We clean settling tanks, sumps and culverts under contract, and today people go in with hoses and shovels.
We want a tracked sludge cleaning robot, worked from the surface, that gathers settled sludge and sends it up a hose while the tank stays full.

1. Volume and cost: 40 a year, at a works cost under EUR 35,000 each, without the surface station.
2. Working width: the 800 mm size. Its mouth takes a strip 800 mm wide.
3. Size: at most 1,850 mm long, 1,000 mm wide and 800 mm high in any working position, with the outside hoses off.
4. Mass: at most 550 kg ready to work, oil included. That is what our hoists lift.
5. Depth: 25 m of water, in gritty sludge.
6. Delivery: 100 m³/h against 12 m of total head, hose losses included. Stones up to 25 mm go up with the sludge. Anything over 40 mm stays in the tank.
7. Discharge hose: 4 inch, with a cam-and-groove coupler to A-A-59326.
8. Supply: our station gives two separate oil circuits of 16 MPa, 80 and 70 L/min, with 30 kW in all. The tether also brings 24 V at up to 15 A and an RS-485 pair. Clean water is on hand at 10 bar.
9. Movement: it drives at 12 m/min, turns on the spot, and can lift its mouth 180 mm clear of the floor.
10. Trouble: if the mouth jams or catches, nothing may break, and the operator must be able to free it from the surface.
11. Light ahead and behind, for the operator's camera.
12. Upkeep: slack in the drives is taken up on site with hand tools, without opening a sealed space.
13. Maker: a mid-sized equipment builder that cuts, forms, welds, machines and paints. Foundries, forges, moulders, heat treaters, electronics assemblers and catalogue suppliers are within reach.

The designer's answer:

**1. What the tank asks**

Depth, grit and the 550 kg hoist limit shape most of the machine. At 25 m the water presses with 0.25 MPa; I size for 0.3. The other load cases are a jammed gathering tool, a caught head that tips the robot (1,900 Nm about its hinge), and both runs of a track pulling in reverse.

**2. The pump rides on the head**

A pump at the surface has the hose's rise and losses on its suction side, where it can draw about 8 m at best. The brief asks for 12, so the pump goes down with the robot. On the chassis it would need a flexible 4 inch suction hose, bent at every lift and a trap for rags. I put it on the hinged head, behind the mouth, over a short welded suction box. Only the discharge, oil and water hoses then bend.

The impeller is 170 mm across. At 2,500 rpm its rim runs at 22 m/s, and v²/2g gives about 25 m at shut-off. The motor gives 52 Nm, or 13.6 kW. The impeller is semi-open with three vanes, and runs 1 mm above a replaceable wear plate. The screen's holes are 32 mm and the casing leaves 35 mm round the impeller, so what enters can leave.

**3. Gathering to the middle**

A 170 mm auger has two turns of each hand, which bring sludge to a central paddle; the paddle throws it at the screen. Four water nozzles loosen crust ahead. The hood is 800 mm wide inside. The flights end 329 mm from the middle, and the bearings take up part of the rest, so the outermost sludge has to slump inward.

**4. Turning the auger within 1,000 mm**

A motor in line needs 152 mm for its body and 65 for its shaft. Outside the end plate that makes the robot 1,050 mm wide; inside, it blocks the mouth. I set the motor above the auger and drive by duplex 12B chain, 1:1, in an oil-bath case that adds only 64 mm.

- The relief valves limit a jam to 350 Nm. The chain then pulls 350 / 0.0458 = 7.6 kN.
- The 30 mm journal sees 16T/πd³ = 66 MPa, before the keyseat's effect; S355 yields in shear at about 199.
- A roller bearing in the case cover supports the shaft beyond the sprocket, so the pull lies between two bearings.
- The motor sits on a slide with an outside jack screw, which tightens the chain with the case shut.

**5. Lifting the head**

Two 40/25 cylinders raise the head by retracting. Each pulls 766 mm² × 16 MPa = 12.3 kN. The lever is shortest at full lift, about 260 mm, which still gives 6.4 kNm against the 1,900 Nm at which the robot tips. On their whole stroke the head would rise 205 mm, and the pump motor's feed elbow would come within 3 mm of the lid's flange. So a 10 mm spacer ring behind each piston stops the head at 187 mm, where 180 are asked. The arms are 10 mm S355 and form the sides of the suction box. Wear steel skids carry the head on the floor.

**6. Tracks without gearboxes**

The cost aim decides this: a 400 cm³ orbital motor turns each sprocket directly, and saves a reducer and its seals. At 21 rpm and 720 mm a turn it makes 15 m/min. Its rated 400 Nm gives 400 / 0.115 = 3.5 kN per track. In reverse both runs pull on the idler, 7.0 kN, so the recoil spring is preloaded to 424 N/mm × 17 mm = 7.2 kN. That is only 3% over, so the spring must be ordered by load, at least 7.0 kN at 166 mm. It gives 18 mm for a trapped stone. Counterbalance valves hold tracks and lift.

**7. A dry room for the valves**

Valves on board mean two main oil lines for the drives instead of eight. Filling their enclosure with oil would balance the depth, but some 130 L adds 113 kg and takes the robot past 550. Plain plate is no better: an unribbed floor needs about 18 mm, or 90 kg against 20 plus its ribs. So the enclosure is dry, of 4 mm 304, with floor ribs up to 152 mm apart. Between them the floor sees 0.3 × 146² / (2 × 4²) = 200 MPa. The 6 mm lid has three ribs; its widest bay sees 175. 304 yields at about 210; at 25 m the floor sees 167.

**8. Oil, wires and hoses**

- The sludge pump has its own circuit, 73 L/min, straight through the enclosure. The station reverses it to clear a jam.
- The second circuit, 61 L/min, feeds four proportional valves on one manifold: auger, lift and two tracks.
- No two of the five oil couplings at the rear are alike.
- One board switches eight coils and two lamps. All on at once, they draw 11.3 A.
- The pump motor's hoses hang in loops that take the whole lift. The travel motors' hoses hang in bows, since hoses shorten under pressure.

**9. How it is made at 40 a year**

- Frame, head and enclosure: laser-cut and folded sheet, welded. This needs welding jigs, but no moulds or dies. Frame and head are mostly S235 with paint; the enclosure is 304, whose sealing faces need none.
- Pump casing and pedestal: sand-cast iron, for their curved and cored rooms. They need draft, and stock on machined faces. Die-casting tools would not pay back.
- Impeller: sand-cast 42CrMo4, hardened against grit, then balanced.
- Shafts, wheels, pins and seal parts: turned. Seal sleeves are hardened and ground.
- Pivot bores and the chain case: machined after welding, which pulls them out of line.
- Bought: motors, cylinders, valves, rubber tracks, chain, bearings, seals, lamps, fittings.

**10. Order of assembly and service**

1. Weld and paint frame, head and auger; weld and passivate the enclosure.
2. Fit rollers, idlers, springs, motors and sprockets, then the tracks with the forks let back.
3. Fit valves, tubes and board through the hatch. Close the lid, test at 0.3 MPa outside, and bolt the enclosure down.
4. Fit screen, right bearing, auger, motor, sprockets, chain and case cover. Tighten the left bearing last, where the shaft puts it.
5. Build the pump and screw it to the head.
6. Pin head and cylinders, fit the hoses, and fill the chain case and seal room with oil.

In service, track tension is set through openings in guard and beam, and the chain by its jack screw. Shims restore the impeller's gap.

**11. Check against the brief**

- Cost: not costed yet; it must be before release. Direct track drive, sheet work and only three kinds of casting serve it.
- Width of mouth: met, 800 mm inside. How clean it leaves the outer 70 mm or so at each side, beyond the flights: to be tested.
- Size: met. About 1,635 long and 896 wide at most, and under 700 high with the head up.
- Mass: to be tested. My estimate is 470 kg with oil and hoses. The ballast below and clinging sludge come on top, so weigh the first robot with both, and hang it only from a hoist for the full 550.
- Depth: to be tested on every enclosure. Hatch corners and rib ends are stressed above the plate, and may yield locally in the first test. Their stress, and their fatigue over many dives, must be worked out before release.
- Delivery: to be tested. The 25 m is at shut-off; the first pump must show 12 m at 100 m³/h before release. Stones: met, the screen's holes are 32 mm.
- Discharge coupling: met, a 4 inch adaptor to A-A-59326.
- Supply: flows met, 73 of 80 and 61 of 70 L/min; current met, 11.3 of 15 A. Full pressure in both circuits at once is missed: it would take 35.7 kW of the station's 30, so the operator must then ease off. The driver board's software is to see to that: when the station reports the sludge pump at full pressure, it holds the drives to (30 − 19.5) × 60 / 16 = 39 L/min, which slows the auger. Whether the station can report that, and its second pump then gives less oil, must still be asked of the buyer; until then it rests with the operator.
- Speed: met, 15 m/min. Turning: met, each track has its own valve, and at 550 kg and a friction of 1 needs 5.4 × 828 / (4 × 640) = 1.7 kN of its 3.5. Lift: met, about 187 mm under the skids' heels; the arms behind hang lower, about 82 mm up near the hinge. Fully buried in dense sludge the lift is missed, for want of the ballast below.
- Jam or caught head: to be tested. Auger and pump both reverse. The arms' stress must be worked out first, with the head caught at one end.
- Light: met, one lamp each way.
- Upkeep: met for chain and tracks. The slide takes up 2% of chain wear, and the forks go out 24 mm.

Risks and open points:

- At full lift the pump motor's feed elbow clears the lid's flange by an estimated 13 mm. Pivots, lugs and deck must be welded in jigs, and the gap gauged on each robot. The drain hose touches the feed there; look for chafing. A clamp or another route must part them before release. The feed holds 16 MPa and could burst, so both hoses wear woven abrasion sleeves, slipped on before the last end is crimped.
- The cover's roller bearing has the shortest life on the auger, an estimated 2,500 h or more at full torque. Look at it at oil changes.
- The enclosure's air lightens the tail. Fully buried in dense sludge the robot is barely stable with its head up, so there it works on its skids. It needs ballast on the tow tube. How much has still to be worked out, from the weights and the sludge's uplift about the front of the tracks; it must fit in the 80 kg left below 550, and adds to the arms' 1,900 Nm, so their strength must be checked again with it.
- The recoil spring reaches about 830 MPa at its stop. It is specified in shot-peened 60Si2MnA; its maker must certify that, and its fatigue life at this stress.

I haven't yet put the ballast into the model below, and it holds up the release. So does the flow limit, until the buyer has answered and the board's software works, and so does every other point that section 11 wants settled before release.

design.py (build123d, millimetres) builds the pieces and their assembly, and ends with product, the parts list, where each made piece names the folder of its shop programs. Its other words: bodies: what moves as one, the first standing still; joins: how the copies of a body hold; joints: a tree, each at 0 in the pose drawn; stops: copies that meet at the end of a range; loops: pins that close a linkage; couples: gears, screws, belts and cables; springs: their two ends; cables: drawn only; order: each copy with the way it comes from, and how far; show: about six seconds of the product at work; yearly: how many are made in a year; spec: the ratings, loads, sizes and flows of such a product; drives: what moves each axis; tools: tool points with their payload. Part 1 of 5:

FILE: design.py
"""Tracked sludge cleaning robot, 800 mm size: hydraulic crawler with auger head and trash pump."""
import math
from functools import cache

from build123d import *


SIDES = (-1, 1)  # the robot's right, then its left; it drives toward -y
UP, DOWN, FRONT, REAR = (0, 0, 1), (0, 0, -1), (0, -1, 0), (0, 1, 0)

# ---------------------------------------------------------------- standard sizes
PITCH = {3: 0.5, 5: 0.8, 6: 1, 8: 1.25, 10: 1.5, 12: 1.75, 14: 1.5, 16: 2, 18: 1.5, 20: 2.5, 22: 1.5, 24: 1.5, 26: 1.5, 30: 2}  # M14, M18 and all from M22 up are fine threads of oil fittings
CLEAR = {3: 3.2, 5: 5.5, 6: 6.6, 8: 9, 10: 11, 12: 13.5, 16: 17, 20: 20.5, 24: 24.5, 30: 30.5}
HEX = {6: (10, 4, 5.2), 8: (13, 5.3, 6.8), 10: (16, 6.4, 8.4), 12: (18, 7.5, 10.8), 16: (24, 10, 14.8), 20: (30, 12.5, 18)}  # flats, head, nut
CAP = {5: (8.5, 4), 6: (10, 5), 8: (13, 6), 10: (16, 8)}  # head, key
SUNK = {6: (13.44, 4), 10: (22.4, 6)}  # head, key
BEARING = {6003: (17, 35, 10, 22.8), "NU1005": (25, 47, 12, 30.5), 6007: (35, 62, 14, 43.6), 6204: (20, 47, 14, 28.6), 3206: (30, 62, 23.8, 40.2)}  # bore, outside, width, inner ring
KEY = {20: (6, 6, 3.5, 2.8), 30: (8, 7, 4, 3.3), 32: (10, 8, 5, 3.3)}  # DIN 6885 by shaft: width, height, depth in shaft, depth in hub
SEAT_OVER, BORE_UNDER, SLIP = 0.01, 0.02, 0.02  # a k5 bearing seat; an N7 bore for an outer ring that is pressed in; a keyed hub's play
PORT, BIG_PORT, PORT_DEPTH = 18, 26, 12  # ISO 9974 M18 x 1.5 and M26 x 1.5 oil ports
OIL_TUBE = {PORT: (15, 12, 24, 27), BIG_PORT: (22, 18, 32, 36)}  # ISO 8434-1 15L and 22L, by port: tube, bore, flats of stud and nut
BULKHEAD = {PORT: (24, 32), BIG_PORT: (30, 41)}  # by port: thread, flats
TUBE_NUT, NUT_ON, SWIVEL_H, SWIVEL_L = {PORT: (22, 17), BIG_PORT: (30, 20)}, 9, 26, 36  # ISO 8434-1, by port: thread, length; how far it is screwed on; the 15L swivel elbow's legs
EDGE_BREAK = 0.3  # on cut edges that a hand meets; sheets too long for the tumbler get it from the brush, at the bench
PLUG, PLUG_PITCH, PLUG_L, PLUG_SEAL = 10, 1, 6, 2  # M10 x 1 oil plugs, on bonded seals

# ---------------------------------------------------------------- undercarriage
TRACK_X, TRACK_W, TRACK_PITCH, TRACK_LINKS = 320, 150, 72, 33
WHEEL_R, BAND_R, TREAD_R = 104, 127, 140
HORN_IN, HORN_OUT, HORN_H = 13, 27, 18
SPROCKET_TEETH, SPROCKET_T, SPROCKET_TIP = 10, 15, 123
WHEELBASE = (TRACK_LINKS - SPROCKET_TEETH) * TRACK_PITCH / 2
WHEEL_Z, IDLER_Y = TREAD_R, -108
SPROCKET_Y = IDLER_Y + WHEELBASE
BEAM_W, BEAM_T, BEAM_Y, BEAM_Z = 112, 6, (-104, 594), (50, 210)
BEAM_IN = TRACK_X - BEAM_W / 2
WINDOW_Y, WINDOW_Z, IDLER_SLOT_Y = (112, 212), 148, 16
GUARD_X, GUARD_T, GUARD_Y, GUARD_Z, GUARD_NOTCH = 386, 3, (-152, 522), (92, 238), (104, 232)
GUARD_BOLTS, GUARD_SPIGOT = [(-28 + 218 * i, 106) for i in range(3)], 14
ROLLER_R, ROLLER_HALF, ROLLER_WAIST = 36, 48, (17, 29)
ROLLER_Y, ROLLER_Z = [32 + 215 * i for i in range(3)], WHEEL_Z - WHEEL_R + ROLLER_R
IDLER_T, IDLER_HUB, IDLER_HALF, IDLER_HOLE = 22, 72, 36, 42
IDLER_HOLES = [(66 * math.cos(a), 66 * math.sin(a)) for a in (math.radians(60 * i) for i in range(6))]
ROLLER_SEAL, IDLER_SEAL, ROLLER_SLEEVE, IDLER_SLEEVE, SEAL_GAP = 5, 7, 22, 25, 0.5  # the seals' widths and bores
SLEEVE_PRESS = 0.03
FORK_IN, FORK_T, FORK_H, FORK_Y, FORK_BASE = 41, 8, 50, 150, 15
RAIL, RAIL_L, RAIL_PLAY, RECOIL = 12, 100, 0.6, 18
TENSION_ROD_L, TAKE_UP, LET_BACK = 330, 24, 34  # the fork is set along the rod: forward for a worn track, back to get one on
SPRING_D, SPRING_WIRE, SPRING_FITTED, SPRING_FREE, SPRING_COILS = 80, 16, 166, 183, 6  # 424 N/mm: its 7.2 kN bears both runs of a track at rated torque in reverse; of 60Si2MnA bar, hardened and shot-peened, its ends ground
SPRING_SEAT_T, SPRING_GUIDE_T, SPRING_SPIGOT, SPRING_SPIGOT_L = 15, 5, 46, 12  # a spigot at each end centres the coil, with 1 mm of play a side
SPRING_Y = FORK_Y + FORK_BASE + HEX[16][2] + LET_BACK + SPRING_SEAT_T
WALL_Y, WALL_T, BEAM_END_Y, BEAM_END_T = SPRING_Y + SPRING_FITTED + SPRING_GUIDE_T, 12, 588, 6
SLIDE_Y, SLIDE_L, SLIDE_W, SLIDE_HOLES, SLIDE_SEAT = 430, 220, 20, (-60, 60), 16
SLIDE_H = WHEEL_Z + WHEEL_R - BEAM_Z[1]
MOTOR_PLATE_T, MOTOR_PLATE_Y, MOTOR_PLATE_R, MOTOR_PLATE_ROOT = 12, 540, 80, 120
GUSSET_T, GUSSET_W, GUSSET_Y, GUSSET_Z, GUSSET_SPLAY = 6, 42, (-290, 25), 63, 4  # y and z from the sprocket's axis
ORBIT_PILOT, ORBIT_SEAT, ORBIT_PCD, ORBIT_FLANGE, ORBIT_FACE = 100, 100.3, 125, 16, 57  # ISO 3019-2 100 B4 flange, for four M10
ORBIT_BOLTS = [(a * ORBIT_PCD / 8 ** 0.5, b * ORBIT_PCD / 8 ** 0.5) for a in SIDES for b in SIDES]
TRAVEL_MOTOR_L, AUGER_MOTOR_L = 200, 152
TRAVEL_X, HUB_X, HUB_L, HUB_D, HUB_PCD = BEAM_IN - MOTOR_PLATE_T, BEAM_IN + 4, 108, 60, 100
HUB_FLANGE = TRACK_X - SPROCKET_T / 2 - HUB_X
HUB_BOLTS = [(HUB_PCD / 2 * math.cos(a), HUB_PCD / 2 * math.sin(a)) for a in (math.radians(90 + 72 * i) for i in range(5))]
TUBE, TUBE_WALL, TUBE_Y, TUBE_Z = 60, 4, (140, 500), 140
CHEEK_X, CHEEK_T, CHEEK_LIP, PAD_H = 188, 6, 120, 16
TOW_Y, TOW_Z, TOW_T, TOW_REACH, TOW_EYE = 830, 270, 15, 90, 36

# ---------------------------------------------------------------- enclosure
BOX_W, BOX_L, BOX_T, BOX_BEND = 720, 885, 4, 5
BOX_Z, SHOULDER_Z, NECK_Z, FLANGE_Z = 338, 477, 572, 592
SIDE_INSET, END_INSET = 145, 105
FLOOR_Z, BOX_Y = BOX_Z + BOX_T, BOX_L / 2
LID_W, LID_L, FLANGE_T, GASKET_T, LID_T, LID_EDGE = 510, 756, 6, 3, 6, 18
LID_Z = FLANGE_Z + FLANGE_T + GASKET_T - 0.5  # the gasket is squeezed by a sixth
LID_HOLES = [((LID_W - 2 * LID_EDGE) * (i / 5 - 0.5), (LID_L - 2 * LID_EDGE) * (j / 7 - 0.5)) for j in range(8) for i in range(6) if i in (0, 5) or j in (0, 7)]
# The enclosure is dry. Its ribs bear 0.3 MPa outside, which is 30 m of water.
FLOOR_RIB_Y, FLOOR_RIB_T, FLOOR_RIB_H, TUBE_WAY_X, TUBE_WAY_R = (184, 320, 456, 608, 752), 6, 56, 267, 42
END_RIB_T, END_RIB_H, FRONT_RIB_X, REAR_RIB_X, LIMBER = 4, 32, (-140, 0, 140), (-60, 60), 12
LID_RIB_T, LID_RIB_H, LID_RIB_Y, LID_RIB_GAP = 10, 52, (-215, 0, 215), 3
RIB_T, KNEE_Z = 6, 510
PAD_X, PAD_Y = 158, FLOOR_RIB_Y[::3]  # each pair of pads lies under a floor rib
EYE_Y, EYE_Z, EYE_T = (62, 452), 499, 8
LAMP_X, LAMP_Y, LAMP_Z, LAMP_D = -309, 166, 604, 68
STAND_X, STAND_Z, STAND_L, STAND_T = -326, 534, 56, 8
UNION_HEX, UNION_IN = 10, 34
SLOPE_UNIONS, SLOPE_DRAIN, SLOPE_GLAND = [(-194, 76), (185, 45)], (-232, 40), (-172, 116)  # across, and up the slope: the pump's feed, return and drain, and the lamp's cable
REAR_GLAND = (-240, 60)
REAR_UNIONS, REAR_Z, RUN_Z = (-170, 170, 245, -245), 440, 430  # the pump's feed and return, then the manifold's; the height at which the long tubes start rearward
REAR_DRAIN, CONNECTOR_X = (-208, 385), -110
WATER_X, WATER_Y, WATER_Z = 190, 852, 612
GUIDE_X, GUIDE_Y, GUIDE_Z, GUIDE_HOLE = 326, 260, 529, 30  # for the water hose
BLOCK_Y, BLOCK_L, BLOCK_W, BLOCK_H, POST_H = 540, 250, 110, 90, 36
BLOCK_TOP = FLOOR_Z + POST_H + BLOCK_H
BLOCK_BOLTS = [(a * 112, b * 44) for a in SIDES for b in SIDES]
STATIONS = [-75, -25, 25, 75]  # right track, auger, lift, left track
A_UNIONS, B_UNION_Y = [(-102, 280), (-95, 150), (95, 150), (102, 280)], 214
FLOOR_UNIONS = [p for a, x in zip(A_UNIONS, STATIONS) for p in (a, (x, B_UNION_Y))]  # A and B of each station
VALVE_BOLTS = [(-15.5, -20.25), (-16.25, 20.25), (16.25, 20.25), (15.5, -20.25)]  # ISO 4401-03
VALVE_PORTS, VALVE_BORE = {"A": (0, -7.55), "B": (0, 9.95), "P": (10.4, 1.25), "T": (-10.4, 1.25)}, 7
WORK_DEPTH, WORK_BORE = {"A": 15, "B": 48}, 11
GALLERY_SIDE, GALLERY_Y, GALLERY_DEPTH, GALLERY_D, GALLERY_L, LINK_X = {"P": 1, "T": -1}, 18, 72, 24.5, 186, 20
SANDWICH_H, VALVE_H = 40, 40
TABLE_Y, TABLE_W, TABLE_L, TABLE_Z, TABLE_T = 720, 190, 110, 490, 3
BOARD_W, BOARD_L, BOARD_T, STANDOFF = 160, 100, 1.6, 12
BOARD_Z = TABLE_Z - TABLE_T + STANDOFF
BOARD_HOLES = [(x, b * 45) for x in (-75, 0, 75) for b in SIDES]
COIL_TERMINALS = [(a * (11 + 13 * i), -43) for a in SIDES for i in range(5)[::a]]  # front lamp, eight coils, rear lamp
TETHER_TERMINAL, PROBE_TERMINAL, PROBE_Z = (-52, 42), (58, 43), 354

# ---------------------------------------------------------------- head: y and z from the auger's axis
AUGER_Y, AUGER_Z, HEAD_TILT, LIFT_RANGE = -568, 160, 3, (-10.4, 18.2)  # the lift ends where the cylinders' pistons meet their spacers
HEAD_HALF, END_T = 405, 8
HOOD_T, HOOD_BEND, HOOD_BACK = 4, 5, 115
HOOD_FRONT, HOOD_PITCH, HOOD_TOP = (-24, 111), 12, 84
PIVOT, ARM_X, ARM_T, PIN_D, BOSS_D, BUSH_D = (623, 113), 204, 10, 25, 50, 32
FRAME_BOSS_L, ARM_BOSS_L, BUSH_COLLAR, PIN_SCREW, BOSS_NECK = 42, 24, 3.5, 19, 44
BUSH_PRESS, PIN_SLIP, PIN_PLAY, PIVOT_FLOAT = 0.08, 0.05, 0.15, 1.5
TORQUE_Y, TORQUE_Z, END_REAR, RIB_OPENING = HOOD_BACK + TUBE / 2, -36, 180, 92
ARM_BOSS_X = CHEEK_X + PIVOT_FLOAT + BUSH_COLLAR
SKID_X, SKID_T, SKID_Y, SKID_TILT, FLOOR_GAP = 380, 15, (66, 190), 3.5, 12  # the head rides on the skids nose down; the gap is the paddle's, which reaches furthest
TRAY_Z, TRAY_Y = -76, 504
ARM_NECK_Y, ARM_NECK_R = TRAY_Y + 32, 40  # the inside corner where an arm rises from the deck to the pivot
CYLINDER_X, CYLINDER_TOP, ROD_PIN = 279, (-62, 499), (121, 192)
BARREL_D, BARREL_L, ROD_D, STROKE, EYE_W, EYE_PLAY, LUG_T, LUG_R = 50, 275, 25, 150, 25, 1, 8, 26
LIFT_SPACER_T, LIFT_SPACER_BORE = 10, 16  # a ring behind each piston: it stops the head before the pump motor's feed elbow nears the lid's flange
CYLINDER_PORTS, BANJO_SEAT, EYE_NECK = (70, 252), 38, 26
BANJO_H, BANJO_SEAL, BANJO_BOLT_L, BANJO_PORT = 20, (14.7, 22, 1.5), 35, 14  # the eye, the bonded seal on each side of it, the bolt, and the depth of its port
BANJO_GRIP = BANJO_H + 2 * BANJO_SEAL[2]
SCREEN_W, SCREEN_Z, SCREEN_T, SCREEN_HOLE, SCREEN_PITCH = 480, (-72, 54), 4, 32, 37
SCREEN_BOLTS = [(a * 228, z) for a in SIDES for z in (10, 45)]
STRIP_X, STRIP_Y, STRIP_W, STRIP_T, STRIP_BOLTS = 32, 62, 36, 3, [136 * (i - 2.5) for i in range(6)]  # it stops short of the auger motor's flange
CLAMP_X, CLAMP_Y, CLAMP_H, CLAMP_SPAN = 249, 10, 38, 36  # DIN 3015-3 twin clamp, size 3D
PIPE_D, PIPE_WALL, PIPE_HALF, NOZZLE_X, NOZZLE_LEAN = 22, 2.5, 366, [224 * (i - 1.5) for i in range(4)], 30
NOZZLE_BOSS, NOZZLE_SEAT = 24, 30
RIB_BOLTS = [(136, TORQUE_Z), (134, 30), (48, 106)]
CASE = [(-65, 302), (105, 302), (126, 15), (54, -65), (-65, -65)]  # front and foot stand a little out, for a sealing land beside the chain
CASE_T, CASE_W, CASE_FLANGE_T, CASE_SEAM, COVER_T, COVER_FLOOR = 4, 41, 5, -22, 18, 5
CASE_GASKET, CASE_GASKET_W, REBATE_W, REBATE_DEPTH = 4, 5, 5.5, 3.2  # the gasket, of 40 Shore A, is squeezed by a fifth when the cover meets the flange
CASE_BOLT_X, CASE_BOLT_Z = 23, (3, 225)  # the oil's level, and its filler
COVER_POSTS, COVER_POST_D = [(-53, 290), (93, 290), (104, 142), (-53, 142), (96, 15), (68, -27)], 14
COVER_DOWELS, DOWEL_D, DOWEL_L, DOWEL_IN, DOWEL_PLAY = [(-50, -50), (92, 80)], 8, 16, 10, 0.03
COVER_THREAD, COVER_DRILLED = 12.5, 15
CHAIN_WAY = (57, 61)  # the radii of the room round the auger's wheel and the motor's
CASE_SEAL, CARRIER_D, CARRIER_PRESS, CARRIER_LIP = (38, 50, 7), 58, 0.06, 1.5  # the lip seal's bore, outside and width, and the ring that carries it
OUTBOARD_D, OUTBOARD_Z = 62, (4, 5, 16.5)  # the bearing's boss in the cover: its floor, the outer ring's shoulder and its top
OUTBOARD_RELIEF, OUTBOARD_SHIM = 42, (25, 35, 1)  # the shoulder's bore; the DIN 988 shim's bore, outside and thickness
OUTBOARD_RIBS, OUTBOARD_CAGE = 38.8, 8  # NU1005: the bore of its outer ring's ribs, and the width of its rollers' cage
UCF_SIDE, UCF_BOLTS, UCF_FLANGE, UCF_H = 108, [(a * 41.25, b * 41.25) for a in SIDES for b in SIDES], 13, 40  # UCF206
UCF_RECESS, UCF_RECESS_DEPTH, PILOT_PLAY = 76.2, 3.2, 0.04  # the H8 centring recess of an FY 30 housing
UCF_STUD_L = 25  # the right housing stands on weld studs, so no bolt hole leads into the chain case
AUGER_D, JOURNAL = 40, 30
STUB_X, STUB_D, STUB_IN, STUB_GROOVE = 167, 24, 40, (4, 7)  # the idle end is welded on in a V, far from the drive: the whole bar is too long for the lathe
AUGER_HALF = HEAD_HALF - UCF_H
FLIGHT_D, FLIGHT_PITCH, FLIGHT_T, FLIGHT_X, FLIGHT_START = 170, 108, 4, 113, 197
PADDLE_W, PADDLE_R, PADDLE_T, PADDLE_ANGLE = 160, 88, 8, 15
CHAIN_PITCH, CHAIN_ROLLER, CHAIN_TEETH, CHAIN_INNER, CHAIN_PLATE, CHAIN_ROWS = 19.05, 12.07, 15, 11.68, 16.1, (0, 19.46)  # ISO 606 12B-2
CHAIN_LINKS, CHAIN_SIDE = 38, 3.8
CHAIN_R, CHAIN_CENTRES = CHAIN_PITCH / 2 / math.sin(math.pi / CHAIN_TEETH), (CHAIN_LINKS - CHAIN_TEETH) / 2 * CHAIN_PITCH
CHAIN_HUB_X, CHAIN_HUB_L, CHAIN_HUB_D, TOOTH_W, CHAIN_KEY = 414, 45, 56, 10.8, 40
CHAIN_X = CHAIN_HUB_X + CHAIN_HUB_L - TOOTH_W / 2
MOTOR_Y, MOTOR_SLOT = 22, (-1, 7)  # the motor's slide is jacked up, to take up 2% of wear in the chain
MOTOR_TRAVEL, MOTOR_MID = MOTOR_SLOT[1] - MOTOR_SLOT[0], sum(MOTOR_SLOT) / 2
SAE_PILOT, SAE_PILOT_L, SAE_EAR_T, SAE_BOLTS = 82.55, 6, 14, [(a * 106.4 / 2, 0) for a in SIDES]  # SAE J744 A flange, for two M12
MOTOR_SLIDE_W, MOTOR_SLIDE_Z, MOTOR_SLIDE_T, MOTOR_SHAFT_HOLE = 136, (-70, 57), 12, 42  # z from the motor's axis
SAE_SEAT, SAE_SEAT_DEPTH, SAE_RING, SLIDE_RING = 82.6, 6.5, 83, 65  # the pilot's seat, and the bores of the O-rings on the slide's two faces
SLIDE_STUDS, SLIDE_STUD_L, STUD_SLOT = [(a * 55, z) for a in SIDES for z in (-50, 44)], 35, 12
JACK_Z, JACK_OUT, JACK_DROP, JACK_LUG = -52, 10.5, 20, (28, 22, 12)  # the slide's edge that the jack screw bears on; the screw from the plate; the lug below the edge, and its size
JACK_RELIEF_W, JACK_RELIEF_DEPTH = 46, 4
MOTOR_X = HEAD_HALF - MOTOR_SLIDE_T
MOTOR_Z, CHAIN_LEAN = math.sqrt(CHAIN_CENTRES ** 2 - MOTOR_Y ** 2), math.degrees(math.asin(MOTOR_Y / CHAIN_CENTRES))

# ---------------------------------------------------------------- pump: z from the top of its deck, x toward the outlet
PUMP_AT, DECK_TILT, PUMP_TURN = (364, 13), 6, -44
DECK_T, DECK_FRAME_T, DECK_FRONT, DECK_REAR, DECK_HALF = 5, 8, -195, 140, 255
DECK_BOLTS = [(a * x, -170) for a in SIDES for x in (64, 243)] + [(a * 190, y) for a in SIDES for y in (-30, 120)] + [(a * 112, 124) for a in SIDES]
PARTING, DRUM_AT, DRUM_R, DRUM_Z, CAST_WALL, CAST_BLEND = 72, (-4, 6), 138, (32, 126), 9, 10
VOLUTE_TOP, VOLUTE_BORE, INLET_D, PAD_Z, FOOT_R = 138, 200, 110, 44, (96, 114)
COVER_R = 122
COVER_BOLTS = [(COVER_R * math.cos(a), COVER_R * math.sin(a)) for a in (math.radians(30 + 60 * i) for i in range(6))]
FOOT_BOLTS = [(105 * math.cos(a), 105 * math.sin(a)) for a in (math.radians(90 * i) for i in range(4))]
WEAR_BOLTS = [(76 * math.cos(a), 76 * math.sin(a)) for a in (math.radians(120 * i) for i in range(3))]
OUTLET_X, CUP_R, CUP_BORE, CUP_TOP, SOCKET_D, SOCKET_Z = 228, 65, 108, 130, 114, 106
OUTLET_D, OUTLET_WALL, OUTLET_L, COUPLING_L = 114.3, 6, 152, 68  # 4 inch pipe, schedule 40
SET_SCREW_Z, SET_SCREW_ANGLE, DOG_D, DOG_DEPTH = 121, -78, 5.5, 3.5
OUTLET_RING, OUTLET_GROOVE = (109, 3), (4, 8)  # the O-ring's bore and cord; its groove, from the pipe's foot
LEAD_IN, LEAD_IN_ANGLE = 3, 20  # the socket's mouth, to ISO 3601-2: it opens wider than the free O-ring, and its edges are stoned round
FLUTE_D, FLUTE_DEPTH = 20, 1  # a flute down the socket sinks the edge of the set screw's hole, which the O-ring passes
OUTLET_BOLT_R, OUTLET_ANGLES, OUTLET_FLANGE_T = 76, (58, 118), 10
OUTLET_BOLTS = [(OUTLET_BOLT_R * math.cos(math.radians(a)), OUTLET_BOLT_R * math.sin(math.radians(a))) for a in OUTLET_ANGLES]
COUPLING_D, COUPLING_GROOVE = 119.6, (20, 4.5)
WEAR_D, WEAR_T = 190, 8
IMPELLER_D, VANES, BACK_VANES, SHROUD_Z, IMPELLER_HUB = 170, 3, 6, (108, 116), (80, 126)  # 35 clear of the casing all round, more than the screen lets in
VANE_WRAP, RIM_DRAFT = 90, 1  # in degrees: from a vane's nose to its tip; of the rim and the vanes' tips
SPIGOT_Z, COVER_SEAT, NECK_R, HEAD_Z, PEDESTAL_TOP, PEDESTAL_SIDE = 128, 150, 42, 252, 288, 100
SEAL_SHAFT, SEAL_D, SEAL_Z, LIP_SEAL = 25, 40, (131, 139, 164), (30, 47, 7)  # the face seal's foot, faces and top; the lip seal above it
SEAT_RING, SEAT_GROOVE, SEAT_FLOAT = (2.3, 1.5, 10), (41.2, 1.6), 0.2  # snap ring SB 40: width, thickness, gap; its groove's diameter and width; the seat's play under it
SEAT_RING_Z, SEAT_BOSS_R, SEAT_BOSS_TOP = SEAL_Z[1] + SEAT_FLOAT, 26, 143
SEAT_GROOVE_Z = (SEAT_RING_Z + SEAT_RING[1] - SEAT_GROOVE[1], SEAT_RING_Z + SEAT_RING[1])
OIL_ROOM_R, OIL_ROOM_Z, OIL_PLUG = 70, (137, 147), (-62, 0, 155)
COVER_RING, MOTOR_RING = (3, 3.9, 2.3), (2.5, 3.2, 1.9)  # O-rings: cord, and the width and depth of its recess
PUMP_SHAFT, PUMP_PILOT, PILOT_DEPTH, END_FLOAT, SHIM_T, SOCKET_DEPTH = 20, 80, 8, 0.2, 0.5, 39
UNDERCUT_D, UNDERCUT = 26.5, (30, 38)  # the slotting tool runs out into it; depths in the socket
SHAFT_TOP = PEDESTAL_TOP - PILOT_DEPTH - END_FLOAT
LEDGE_Z, PUMP_BEARINGS = 165, (175, SHAFT_TOP - BEARING[6007][2])
SHAFT_COLLAR = (PUMP_BEARINGS[0] + BEARING[3206][2], PUMP_BEARINGS[1])
PUMP_MOTOR_BOLTS = [(a * 41, b * 41) for a in SIDES for b in SIDES]
PUMP_PORT_X, PUMP_PORT_Z, DRAIN_Y, DRAIN_Z, DRAIN_OUT, DRAIN_L = 62, 140, -54, 134, 20, 80
BAIL_AT, BAIL_LUG = (-63, 266), 16
ELBOW_H, ELBOW_L, END_L, BANJO_L, STUD_L, TEE_L = 54, 60, 64, 52, 26, 62
LONG_ELBOW_H = 95  # it carries the drain hose over the feed hose and the cylinder's bolt
HOSE_SAG = 0.15  # of its span: a travel motor's hose hangs in a bow, as it shortens under pressure


# ================================================================ sketches and features
def at(origin, z=UP, x=None):
    """A place whose own z points along z."""
    return Location(Plane(origin, x_dir=x or ((0, 1, 0) if abs(Vector(z).normalized().X) > 0.9 else Vector(1, 0, 0) - Vector(z).normalized() * Vector(z).normalized().X), z_dir=z))


def outline(points, plane=Plane.XY):
    """A polygon; a third number rounds that corner."""
    flat = [p[:2] for p in points]
    turning = sum(a[0] * b[1] - a[1] * b[0] for a, b in zip(flat, flat[1:] + flat[:1]))
    with BuildSketch(plane) as sketch:
        Polygon(*(flat if turning > 0 else flat[::-1]), align=None)
        for p in points:
            if len(p) > 2 and p[2]:
                fillet(sketch.vertices().sort_by_distance((*p[:2], 0))[0], p[2])
    return sketch.sketch


def profile(*points):
    """Half the section (radius, height) of a round piece."""
    return outline(points, Plane.XZ)


def beside(points, gap):
    """The open polyline that runs gap to the left of points."""
    ways = [(Vector(*b) - Vector(*a)).normalized() for a, b in zip(points, points[1:])]
    lefts = [Vector(-w.Y, w.X) for w in ways]
    moves = [lefts[0], *((a + b) / (1 + a.dot(b)) for a, b in zip(lefts, lefts[1:])), lefts[-1]]
    return [(p[0] + m.X * gap, p[1] + m.Y * gap) for p, m in zip(points, moves)]


def turns(points):
    """The angle by which a polyline turns left at each corner, in radians."""
    ways = [math.atan2(b[1] - a[1], b[0] - a[0]) for a, b in zip(points, points[1:])]
    return [0, *((b - a + math.pi) % math.tau - math.pi for a, b in zip(ways, ways[1:])), 0]


def strip(points, t, r, plane=Plane.XY):
    """The section of a sheet that lies to the left of points, bent to the inside radius r."""
    near = [(*p, (r + t if a > 0 else r) if a else 0) for p, a in zip(points, turns(points))]
    far = [(*p, (r if a > 0 else r + t) if a else 0) for p, a in zip(beside(points, t), turns(points))]
    return outline(near + far[::-1], plane)


def lug(base, centre, r):
    """The outline of a plate that rises from the line base, taken anticlockwise, to a round end about centre."""
    ways = [math.atan2(p[1] - centre[1], p[0] - centre[0]) + k * math.acos(r / math.dist(p, centre)) for p, k in ((base[-1], 1), (base[0], -1))]
    span = (ways[1] - ways[0]) % math.tau
    on = [(centre[0] + r * math.cos(ways[0] + span * k), centre[1] + r * math.sin(ways[0] + span * k)) for k in (0, 0.5, 1)]
    with BuildSketch() as sketch:
        with BuildLine():
            Polyline(on[2], *base, on[0])
            ThreePointArc(*on)
        make_face()
    return sketch.sketch


def belt(a, ra, b, rb):
    """The outline that wraps the circle of radius ra about a, and that of rb about b."""
    a, b = Vector(*a), Vector(*b)
    along, spread = (b - a).normalized(), math.degrees(math.acos((ra - rb) / (b - a).length))
    left, right = (along.rotate(Axis.Z, k * spread) for k in (1, -1))
    with BuildSketch() as sketch:
        with BuildLine():
            ThreePointArc(a + left * ra, a - along * ra, a + right * ra)
            Line(a + right * ra, b + right * rb)
            ThreePointArc(b + right * rb, b + along * rb, b + left * rb)
            Line(b + left * rb, a + left * ra)
        make_face()
    return sketch.sketch


class Boss(BasePartObject):
    def __init__(self, d, z0, z1, mode=Mode.ADD):
        super().__init__(Solid.make_cylinder(d / 2, z1 - z0, Plane((0, 0, z0))), mode=mode)


class Block(BasePartObject):
    def __init__(self, x0, x1, y0, y1, z0, z1, mode=Mode.ADD):
        super().__init__(Solid.make_box(abs(x1 - x0), y1 - y0, z1 - z0, Plane((min(x0, x1), y0, z0))), mode=mode)


class Bore(Boss):
    """A plain hole, downward from its place."""
    def __init__(self, d, depth):
        super().__init__(d, -depth, 0, Mode.SUBTRACT)


class Tapped(BasePartObject):
    """A blind tapped hole, downward from its place; the tap drill goes three pitches further."""
    def __init__(self, d, depth):
        core, end = (d - PITCH[d]) / 2, depth + 3 * PITCH[d]
        super().__init__(Solid.revolve(profile((0, 0), (d / 2, 0), (d / 2, -depth), (core, -depth), (core, -end), (0, -end)).face(), 360, Axis.Z), mode=Mode.SUBTRACT)


class Hexagon(BasePartObject):
    """A chamfered hexagon, by its flats."""
    def __init__(self, flats, z0, z1, mode=Mode.ADD):
        r, c = flats / 2, 0.06 * flats
        with BuildPart() as part:
            with BuildSketch(Plane.XY.offset(z0)):
                RegularPolygon(r, 6, major_radius=False)
            extrude(amount=z1 - z0)
            if mode == Mode.ADD:
                revolve(profile((0, z0), (0.97 * r, z0), (1.17 * r, z0 + c), (1.17 * r, z1 - c), (0.97 * r, z1), (0, z1)), Axis.Z, mode=Mode.INTERSECT)
        super().__init__(part.part, mode=mode)


class KeySeat(BasePartObject):
    """A shaft's round-ended keyseat on its +x side."""
    def __init__(self, d, z0, z1):
        with BuildPart() as part:
            with BuildSketch(Plane.YZ.offset(d / 2 - KEY[d][2])):
                with Locations((0, (z0 + z1) / 2)):
                    SlotOverall(z1 - z0, KEY[d][0], rotation=90)
            extrude(amount=KEY[d][1])
        super().__init__(part.part, mode=Mode.SUBTRACT)


class Keyway(Block):
    """A hub's keyway on its +x side."""
    def __init__(self, d, z0, z1):
        super().__init__(0, d / 2 + KEY[d][3], -KEY[d][0] / 2, KEY[d][0] / 2, z0, z1, Mode.SUBTRACT)


def collar(bore, outside, z0, z1, c=0.5):
    """Half the section of a chamfered ring."""
    a, b = bore / 2, outside / 2
    return profile((a + c, z0), (b - c, z0), (b, z0 + c), (b, z1 - c), (b - c, z1), (a + c, z1), (a, z1 - c), (a, z0 + c))


def rim(faces):
    """The edges round a patch of faces."""
    edges = [e for face in faces for e in face.outer_wire().edges()]
    return [e for e in edges if sum(e.is_same(other) for other in edges) == 1]


def spot(place, x=0, y=0, z=0):
    return tuple((place * Pos(x, y, z)).position)


def way(place, x=0, y=0, z=1):
    return tuple((Vector(spot(place, x, y, z)) - place.position).normalized())


FLIP = Rot(X=180)
ACROSS = Plane.YZ.location  # for plates drawn in side view: their thickness runs along +x
HEAD = Pos(0, AUGER_Y, AUGER_Z) * Rot(X=-HEAD_TILT)
TOP = HEAD * Pos(0, *HOOD_FRONT) * Rot(X=HOOD_PITCH)
DECK = HEAD * Pos(0, *PUMP_AT) * Rot(X=-DECK_TILT)
PUMP = DECK * Rot(Z=PUMP_TURN)
PIVOT_Y, PIVOT_Z = spot(HEAD, 0, *PIVOT)[1:]
ROD_END = spot(HEAD, 0, *ROD_PIN)[1:]
CYLINDER_L = math.dist(CYLINDER_TOP, ROD_END)


# ================================================================ standard parts
@cache
def make_bolt(d, length):
    with BuildPart() as part:
        Hexagon(HEX[d][0], 0, HEX[d][1])
        revolve(profile((0, 0), (d / 2, 0), (d / 2, 0.6 - length), (d / 2 - 0.6, -length), (0, -length)), Axis.Z)
    return part.part


@cache
def make_cap_screw(d, length):
    r = CAP[d][0] / 2
    with BuildPart() as part:
        revolve(profile((0, d), (r - 0.1 * d, d), (r, 0.9 * d), (r, 0), (d / 2, 0), (d / 2, 0.6 - length), (d / 2 - 0.6, -length), (0, -length)), Axis.Z)
        Hexagon(CAP[d][1], 0.45 * d, d, Mode.SUBTRACT)
    return part.part


@cache
def make_sunk_screw(d, length):
    r = SUNK[d][0] / 2
    with BuildPart() as part:
        revolve(profile((0, 0), (r, 0), (d / 2, d / 2 - r), (d / 2, 0.1 * d - length), (0.4 * d, -length), (0, -length)), Axis.Z)
        Hexagon(SUNK[d][1], -0.44 * d, 0, Mode.SUBTRACT)
    return part.part


@cache
def make_set_screw(d, length):
    with BuildPart() as part:
        revolve(profile((0, 0), (d / 2, 0), (d / 2, 0.6 - length), (d / 2 - 0.6, -length), (0, -length)), Axis.Z)
        Hexagon(d / 2, -0.4 * length, 0, Mode.SUBTRACT)
    return part.part


@cache
def make_weld_stud(d, length):
    with BuildPart() as part:
        revolve(profile((0, 0), (d / 2, 0), (d / 2, length - 0.6), (d / 2 - 0.6, length), (0, length)), Axis.Z)
    return part.part


@cache
def make_dowel(d, length):
    with BuildPart() as part:
        Boss(d, 0, length)
        chamfer(part.edges().filter_by(GeomType.CIRCLE), 0.1 * d)
    return part.part


@cache
def make_dog_screw():
    with BuildPart() as part:
        revolve(profile((0, 0), (4, 0), (4, -7.4), (3.4, -8), (DOG_D / 2 - 0.05, -8), (DOG_D / 2 - 0.05, -12), (0, -12)), Axis.Z)
        Hexagon(4, -4, 0, Mode.SUBTRACT)
    return part.part


@cache
def make_pan_screw():
    with BuildPart() as part:
        revolve(profile((0, 2.4), (1.6, 2.4), (2.8, 1.1), (2.8, 0), (1.5, 0), (1.5, -5.6), (1.15, -6), (0, -6)), Axis.Z)
    return part.part


@cache
def make_nut(d, flats=None, height=None):
    with BuildPart() as part:
        Hexagon(flats or HEX[d][0], 0, height or HEX[d][2])
        Hole(d / 2)
    return part.part


@cache
def make_locking_nut(d):
    h = HEX[d][2]
    with BuildPart() as part:
        Hexagon(HEX[d][0], 0, h)
        revolve(profile((0, h), (0.47 * HEX[d][0], h), (0.6 * d, h + 0.3 * d), (0, h + 0.3 * d)), Axis.Z)
        Hole(d / 2)
    return part.part


@cache
def make_ring(bore, outside, width):
    with BuildPart() as part:
        Boss(outside, 0, width)
        Hole(bore / 2)
    return part.part


def make_inner_ring(number):
    return make_ring(BEARING[number][0], BEARING[number][3], BEARING[number][2])


def make_outer_ring(number):
    return make_ring(BEARING[number][3] + 0.4, BEARING[number][1], BEARING[number][2])


def make_outboard_outer_ring():
    _, outside, width, raceway = BEARING["NU1005"]
    with BuildPart() as part:
        add(make_ring(OUTBOARD_RIBS, outside, width))
        with Locations((0, 0, (width - OUTBOARD_CAGE) / 2)):
            add(make_ring(raceway + 0.4, outside, OUTBOARD_CAGE))
    return part.part


@cache
def make_key(d, length):
    """A round-ended parallel key as it lies in a shaft of d, from z = 0."""
    with BuildPart() as part:
        with BuildSketch(Plane.YZ.offset(d / 2 - KEY[d][2])):
            with Locations((0, length / 2)):
                SlotOverall(length, KEY[d][0], rotation=90)
        extrude(amount=KEY[d][1])
    return part.part


@cache
def make_o_ring(bore, cord):
    with BuildPart() as part:
        Torus((bore + cord) / 2, cord / 2)
    return part.part


@cache
def make_grease_nipple():
    with BuildPart() as part:
        revolve(profile((0, -5.5), (4, -5.5), (4, 3), (2.4, 5), (2.4, 6.5), (3.25, 8), (2, 10), (0, 10)), Axis.Z)
        Hexagon(9, 0, 3)
    return part.part


@cache
def make_gland():
    with BuildPart() as part:
        revolve(profile((0, -8), (6, -8), (6, 7), (8.3, 7), (8.3, 16), (6, 22), (0, 22)), Axis.Z)
        Hexagon(15, 0, 3.5)
        Hole(3)
    return part.part


# ================================================================ hydraulic fittings: each bears on z = 0, with its stud toward -z
@cache
def make_hose_elbow(port, height=ELBOW_H):
    nut, bend, sleeve = (24, 13, 21) if port == PORT else (27, 16, 23)
    with BuildPart() as part:
        Boss(port, -10, 0)
        Hexagon(OIL_TUBE[port][2], 0, 8)
        Boss(18, 8, 11)
        Hexagon(nut, 11, 28)
        with BuildLine(Plane.XZ) as path:
            FilletPolyline((0, 28), (0, height), (24, height), radius=20)
        with BuildSketch(Plane.XY.offset(28)):
            Circle(bend / 2)
        sweep(path=path.line)
        with Locations(at((0, 0, height), (1, 0, 0))):
            Boss(bend + 4, 23, 28)
            Boss(sleeve, 28, ELBOW_L)
    return part.part


@cache
def make_hose_end():
    with BuildPart() as part:
        Boss(PORT, -10, 0)
        Hexagon(24, 0, 8)
        Boss(16, 8, 32)
        Hexagon(24, 11, 27)
        Boss(21, 32, END_L)
    return part.part


@cache
def make_tube_stud(port):
    _, bore, stud, nut = OIL_TUBE[port]
    with BuildPart() as part:
        Boss(port, -10, 12)
        Hexagon(stud, 0, 8)
        Hexagon(nut, 12, STUD_L)
        Hole(bore / 2)
    return part.part


@cache
def make_union(port):
    """Through the wall, on a bonded seal: a port outside, and inside the cone for the tube."""
    barrel, flats = BULKHEAD[port]
    with BuildPart() as part:
        Hexagon(flats, 0, UNION_HEX)
        Boss(barrel, -18, 0)
        Boss(TUBE_NUT[port][0], -UNION_IN, -18)
        Hole(OIL_TUBE[port][1] / 2)
        with Locations((0, 0, UNION_HEX)):
            Bore(port, PORT_DEPTH)
    return part.part


@cache
def make_tube_nut(port):
    """With its cutting ring; the union's end lies on z = 0."""
    (tube, _, _, flats), (d, length) = OIL_TUBE[port], TUBE_NUT[port]
    with BuildPart() as part:
        Hexagon(flats, -NUT_ON, length - NUT_ON)
        Hole(tube / 2 + 0.1)
        Bore(d, NUT_ON)
    return part.part


@cache
def make_swivel_elbow():
    """It is screwed on a union's cone, and takes its tube level, along x."""
    tube, bore, _, flats = OIL_TUBE[PORT]
    with BuildPart() as part:
        add(make_tube_nut(PORT))
        Boss(19, 0, SWIVEL_H)
        Block(-11, 11, -11, 11, SWIVEL_H - 11, SWIVEL_H + 11)
        with Locations(at((0, 0, SWIVEL_H), (1, 0, 0))):
            Boss(20, 0, SWIVEL_L)
            Hexagon(flats, SWIVEL_L - TUBE_NUT[PORT][1], SWIVEL_L)
            Boss(bore, -7, SWIVEL_L, Mode.SUBTRACT)
            Boss(tube + 0.2, SWIVEL_L - 15, SWIVEL_L, Mode.SUBTRACT)
        Boss(bore - 1, 0, SWIVEL_H, Mode.SUBTRACT)
    return part.part


@cache
def make_coupling_nipple(port, nose, flats, length):
    """ISO 16028, by the diameter of its nose."""
    r, groove = nose / 2, length - 20
    with BuildPart() as part:
        revolve(profile((0, -10), (port / 2, -10), (port / 2, 0), (r + 2, 0), (r + 2, groove - 4), (r, groove - 2), (r, groove + 2), (r + 2, groove + 4), (r + 2, groove + 8), (r, groove + 10), (r, length), (0, length)), Axis.Z)
        Hexagon(flats, 0, length - 34)
        Hole(OIL_TUBE[port][1] / 2)
    return part.part


@cache
def make_coupling_socket(nose, flats, length):
    """ISO 16028, by the nose that it takes."""
    with BuildPart() as part:
        Boss(BIG_PORT, -10, 0)
        Hexagon(flats, 0, 24)
        Boss(flats + 6, 24, length)
        Hole(OIL_TUBE[BIG_PORT][1] / 2)
        with Locations((0, 0, length)):
            Bore(nose, 4)
    return part.part


@cache
def make_banjo():
    with BuildPart() as part:
        revolve(profile((0, 0), (11, 0), (15, 4, 6), (15, BANJO_H - 4, 6), (11, BANJO_H), (0, BANJO_H)), Axis.Z)
        with Locations(at((0, 0, BANJO_H / 2), (1, 0, 0))):
            Boss(11, 10, 24)
            Boss(18, 24, BANJO_L)
        Hole(7.1)
    return part.part


@cache
def make_banjo_bolt():
    with BuildPart() as part:
        Hexagon(22, 0, 8)
        Boss(14, -BANJO_BOLT_L, 0)
        Boss(7, -BANJO_BOLT_L, -6, Mode.SUBTRACT)
        with Locations(at((0, 0, -BANJO_GRIP / 2), (1, 0, 0))):
            Hole(2.5)
    return part.part


@cache
def make_tee():
    """A tee with three swivel hose ends; the run lies along z, the branch along x."""
    with BuildPart() as part:
        Hexagon(22, -12, 12)
        with Locations(Pos(), FLIP, at((0, 0, 0), (1, 0, 0))):
            Boss(19, 0, 36)
            Hexagon(24, 16, 31)
            Boss(21, 35, TEE_L)
        Hole(8.55)
    return part.part


@cache
def make_drain_valve():
    """An elbow with a check valve in a long hexagon, which points along x."""
    with BuildPart() as part:
        Boss(PORT, -10, 0)
        Hexagon(24, 0, 9)
        Block(-11, 14, -10, 10, 9, DRAIN_OUT + 10)
        with Locations(at((DRAIN_L, 0, DRAIN_OUT), (1, 0, 0))):
            Hexagon(22, 13 - DRAIN_L, 0)
            Bore(PORT, PORT_DEPTH)
    return part.part


def orbit_ports(length):
    return [Location(Plane((x, ORBIT_FACE, z - length), x_dir=(0, 0, 1), z_dir=(0, 1, 0))) for x, z in ((-14, 40), (14, 18))]


def orbit_body(length, sections):
    """An orbital motor behind its flange, toward -z, with its ports toward +y. sections: the ends and corner radius of each housing before the valve's."""
    with BuildPart() as part:
        Boss(88, -length, 0)
        for z0, z1, r, side in (*((*section, 100) for section in sections), (-length, 60 - length, 26, 98)):
            with BuildSketch(Plane.XY.offset(z0)):
                RectangleRounded(side, side, r)
            extrude(amount=z1 - z0)
        Block(-36, 36, 30, ORBIT_FACE - 2, 2 - length, 32 - length)  # the port pad, with its step
        Block(-42, 42, 30, ORBIT_FACE - 2, 32 - length, 60 - length)
        with Locations(*[(a * 38, b * 34) for a in SIDES for b in SIDES]):
            Boss(24, -2 - length, 58 - length)
            Boss(17, -10 - length, -2 - length)
            Hexagon(8, -10 - length, -5 - length, Mode.SUBTRACT)
        with Locations(*orbit_ports(length)):
            Boss(30, -3, 0)
            Bore(PORT, PORT_DEPTH)
        with Locations(*[at((x, ORBIT_FACE, z - length), REAR) for x, z in ((-34, 53), (34, 53), (-16, 12))]):
            Bore(8, 10)
    return part.part


@cache
def make_travel_motor():
    """Its flange bears on z = 0."""
    length = TRAVEL_MOTOR_L
    with BuildPart() as part:
        add(orbit_body(length, [(-60, -ORBIT_FLANGE, 34), (77 - length, -61, 34), (61 - length, 76 - length, 34)]))
        with BuildSketch():
            RectangleRounded(112, 112, 13)
        extrude(amount=-ORBIT_FLANGE)
        Boss(ORBIT_PILOT, 0, 6)
        with Locations(*ORBIT_BOLTS):
            Bore(CLEAR[10], ORBIT_FLANGE)
            Boss(28, -68, -ORBIT_FLANGE, Mode.SUBTRACT)
        Boss(36.2, -40, 6, Mode.SUBTRACT)
    return part.part


@cache
def make_auger_motor():
    """Its two-eared flange bears on z = 0; each side of the bearing housing is scooped for a screw."""
    length, neck = AUGER_MOTOR_L, -48
    with BuildPart() as part:
        add(orbit_body(length, [(neck, -SAE_EAR_T, 42), (71 - length, neck - 1, 42), (61 - length, 70 - length, 42)]))
        for ear in SAE_BOLTS:
            extrude(belt((0, 0), 48, ear, 14), SAE_EAR_T, dir=DOWN)
        Boss(SAE_PILOT, 0, SAE_PILOT_L)
        with Locations(*SAE_BOLTS):
            Bore(CLEAR[12], SAE_EAR_T)
        with Locations(*[(a * 60, 0) for a in SIDES]):
            Boss(44, neck, -SAE_EAR_T, Mode.SUBTRACT)
        Boss(36.2, -40, SAE_PILOT_L, Mode.SUBTRACT)
    return part.part


@cache
def make_orbital_shaft(d, shoulder, end, key):
    with BuildPart() as part:
        revolve(profile((0, -39.8), (18, -39.8), (18, shoulder), (d / 2 - SLIP / 2, shoulder), (d / 2 - SLIP / 2, end - 1), (d / 2 - 1, end), (0, end)), Axis.Z)
        KeySeat(d, shoulder + 2, shoulder + 2 + key)
        with Locations((0, 0, end)):
            Bore(10 if d > 30 else 8, 22)
    return part.part

# ================================================================ undercarriage
def on_track(link):
    """The place of a link on the loop, counted from the top of the sprocket: y along the track, z outward, from the wheels' centre line."""
    s, arc = link * TRACK_PITCH, SPROCKET_TEETH * TRACK_PITCH / 2
    if s < arc:
        return Pos(0, WHEELBASE, 0) * Rot(X=-180 * s / arc)
    if s < arc + WHEELBASE:
        return Pos(0, WHEELBASE + arc - s, 0) * FLIP
    if s < 2 * arc + WHEELBASE:
        return Rot(X=-180 * (s - WHEELBASE) / arc)
    return Pos(0, s - 2 * arc - WHEELBASE, 0)


@cache
def make_track():
    half = TRACK_W / 2
    with BuildPart() as cleat:
        extrude(outline([(17, -15), (half - 1, -24), (half - 1, 14), (17, 23)], Plane.XY.offset(BAND_R - 4)), TREAD_R - BAND_R + 4, taper=16)
    with BuildPart() as horns:
        for side in SIDES:
            extrude(outline([(-15, WHEEL_R + 2), (-7, WHEEL_R - HORN_H), (7, WHEEL_R - HORN_H), (15, WHEEL_R + 2)], Plane.YZ.offset(side * HORN_IN)), side * (HORN_OUT - HORN_IN))
    with BuildPart() as part:
        with BuildSketch(Plane.YZ):
            with Locations((WHEELBASE / 2, 0)):
                SlotCenterToCenter(WHEELBASE, 2 * BAND_R)
                SlotCenterToCenter(WHEELBASE, 2 * WHEEL_R, mode=Mode.SUBTRACT)
        extrude(amount=half, both=True)
        with Locations(*[on_track(i + 0.25) for i in range(TRACK_LINKS)], *[on_track(i + 0.75) * Rot(Z=180) for i in range(TRACK_LINKS)]):
            add(cleat.part)
        with Locations(*[on_track(i + 0.5) for i in range(TRACK_LINKS)]):
            add(horns.part)
        with Locations(*[on_track(i) for i in range(TRACK_LINKS)]):
            Block(-10, 10, -21, 21, WHEEL_R - 6, BAND_R + 2, Mode.SUBTRACT)
        with BuildSketch(Plane.YZ):
            with Locations((WHEELBASE / 2, 0)):
                SlotCenterToCenter(WHEELBASE, 2 * TREAD_R)
        extrude(amount=half + 1, both=True, mode=Mode.INTERSECT)
    return part.part


def beam_side(top, *window):
    (y0, y1), z0 = BEAM_Y, BEAM_Z[0]
    return [(y0, top), (y0, 96, 14), (y0 + 56, z0, 20), (y1 - 50, z0, 20), (y1, 96, 20), (y1, top), *window]


@cache
def make_left_beam():
    """The top and the inner side of a track's frame, in one fold."""
    half, (y0, y1), (z0, z1) = BEAM_W / 2, BEAM_Y, BEAM_Z
    with BuildPart() as part:
        extrude(strip([(half, z1), (-half, z1), (-half, z0)], BEAM_T, 8, Plane.XZ.offset(-y1)), y1 - y0)
        extrude(outline(beam_side(z1), Plane.YZ), half, both=True, mode=Mode.INTERSECT)
        extrude(outline([(half, WINDOW_Y[0]), (14, WINDOW_Y[0], 8), (14, WINDOW_Y[1], 8), (half, WINDOW_Y[1])], Plane.XY.offset(z1 - BEAM_T)), BEAM_T, mode=Mode.SUBTRACT)
        extrude(outline([(-16, y0), (-16, IDLER_SLOT_Y, 8), (16, IDLER_SLOT_Y, 8), (16, y0)], Plane.XY.offset(z1 - BEAM_T)), BEAM_T, mode=Mode.SUBTRACT)
        with Locations(*[at((half, y, ROLLER_Z), (1, 0, 0)) for y in ROLLER_Y]):
            Bore(CLEAR[10], BEAM_W)
        with Locations(*[(0, SLIDE_Y + y, z1) for y in SLIDE_HOLES]):
            Bore(6, BEAM_T)
    return part.part


@cache
def make_beam_side(edge=EDGE_BREAK):
    """The outer side; its window gives a spanner its way to the tension nut."""
    top, (y0, y1) = BEAM_Z[1] - BEAM_T, WINDOW_Y
    with BuildPart() as part:
        extrude(outline(beam_side(top, (y1, top), (y1, WINDOW_Z, 8), (y0, WINDOW_Z, 8), (y0, top))), BEAM_T)
        if edge:
            chamfer(rim(part.faces().filter_by(Axis.Z)), edge)
        with Locations(*[(y, ROLLER_Z) for y in ROLLER_Y]):
            Hole(CLEAR[10] / 2)
        with Locations(*GUARD_BOLTS):
            Hole((GUARD_SPIGOT + 0.3) / 2)
    return part.part


@cache
def make_right_beam():
    with BuildPart() as part:
        add(mirror(make_left_beam(), Plane.YZ, mode=Mode.PRIVATE))
    return part.part


@cache
def make_left_guard(edge=EDGE_BREAK):
    """The track's side cover, with an opening over the tension nuts."""
    (y0, y1), (z0, z1), (n0, n1) = GUARD_Y, GUARD_Z, GUARD_NOTCH
    side = [(-72, z1), (-72, z1 - 13), (y0, z1 - 22, 8), (y0, z0 + 44, 25), (y0 + 66, z0, 25), (y1 - 44, z0, 10), (y1, z0 + 80, 20), (y1, z1), (n1, z1), (n1, 174, 8), (n0, 174, 8), (n0, z1)]
    with BuildPart() as part:
        extrude(strip([(GUARD_X, z0), (GUARD_X, z1), (GUARD_X - 28, z1)], GUARD_T, 8, Plane.XZ.offset(-y1)), y1 - y0)
        extrude(outline(side, Plane.YZ), GUARD_X, mode=Mode.INTERSECT)
        if edge:
            folds = part.faces().filter_by(GeomType.CYLINDER).filter_by(lambda f: f.axis_of_rotation.is_parallel(Axis.Y))
            tops = part.faces().filter_by(Axis.Z).filter_by_position(Axis.Z, z1 - 2 * GUARD_T, z1 + GUARD_T)
            chamfer(rim([*part.faces().filter_by(Axis.X).sort_by(Axis.X)[-2:], *folds, *tops]), edge)
        with Locations(*[at((GUARD_X, y, z), (1, 0, 0)) for y, z in GUARD_BOLTS]):
            Bore(CLEAR[8], GUARD_T)
    return part.part


@cache
def make_right_guard(edge=EDGE_BREAK):
    with BuildPart() as part:
        add(mirror(make_left_guard(edge), Plane.YZ, mode=Mode.PRIVATE))
    return part.part


GUARD_GAP = GUARD_X - GUARD_T - TRACK_X - BEAM_W / 2


@cache
def make_guard_spacer():
    """A weld boss, tapped through; its spigot sits in the beam's side."""
    r, end = GUARD_SPIGOT / 2, 0.5 - BEAM_T
    with BuildPart() as part:
        revolve(profile((4, end), (r - 0.5, end), (r, end + 0.5), (r, 0), (10.5, 0), (10.5, GUARD_GAP - 0.5), (10, GUARD_GAP), (4, GUARD_GAP)), Axis.Z)
    return part.part


@cache
def make_fork_rail():
    with BuildPart() as part:
        Block(-RAIL / 2, RAIL / 2, -RAIL / 2, RAIL / 2, 0, RAIL_L)
    return part.part


def beam_wall(t, low):
    half = BEAM_W / 2 - BEAM_T
    with BuildPart() as part:
        extrude(outline([(-half, low), (half, low), (half, 50), (-half, 50)]), t)
    return part.part


@cache
def make_spring_wall():
    with BuildPart() as part:
        add(beam_wall(WALL_T, -SPRING_D / 2 - 4))
        Hole(CLEAR[16] / 2)
    return part.part


@cache
def make_beam_end():
    """It ties the beam's sides together behind the motor plate."""
    return beam_wall(BEAM_END_T, -32)


@cache
def make_motor_plate():
    """The motor's shaft comes in from behind, through the slot."""
    y0, half = MOTOR_PLATE_Y - SPROCKET_Y, MOTOR_PLATE_ROOT / 2
    with BuildPart() as part:
        extrude(lug([(y0, half), (y0, -half)], (0, 0), MOTOR_PLATE_R), MOTOR_PLATE_T, dir=UP)
        Hole(ORBIT_SEAT / 2)
        Block(0, MOTOR_PLATE_R, -20, 20, 0, MOTOR_PLATE_T, Mode.SUBTRACT)
        with Locations(*ORBIT_BOLTS):
            Hole(CLEAR[10] / 2)
    return part.part


@cache
def make_motor_gusset(edge=EDGE_BREAK):
    """One above the motor and one below make a channel of its plate, and run on along the beam, past the cross tube."""
    (y0, y1), t = GUSSET_Y, MOTOR_PLATE_T
    splay = math.radians(GUSSET_SPLAY)
    step = (MOTOR_PLATE_Y - SPROCKET_Y - 0.5 + GUSSET_Z * math.sin(splay)) / math.cos(splay)
    with BuildPart() as part:
        extrude(outline([(y0, -t), (step, -t), (step, 0), (y1, 0), (y1, 16, 4), (-30, GUSSET_W, 40), (step + 15, GUSSET_W, 40), (y0, 0, 4)]), GUSSET_T / 2, both=True)
        if edge:
            chamfer(rim(part.faces().filter_by(Axis.Z)), edge)
    return part.part


def square_tube(x0, x1):
    with BuildPart() as part:
        with BuildSketch(Plane.YZ.offset(x0)):
            RectangleRounded(TUBE, TUBE, 2 * TUBE_WALL)
            RectangleRounded(TUBE - 2 * TUBE_WALL, TUBE - 2 * TUBE_WALL, TUBE_WALL, mode=Mode.SUBTRACT)
        extrude(amount=x1 - x0)
    return part.part


@cache
def make_cross_tube():
    return square_tube(-BEAM_IN, BEAM_IN)
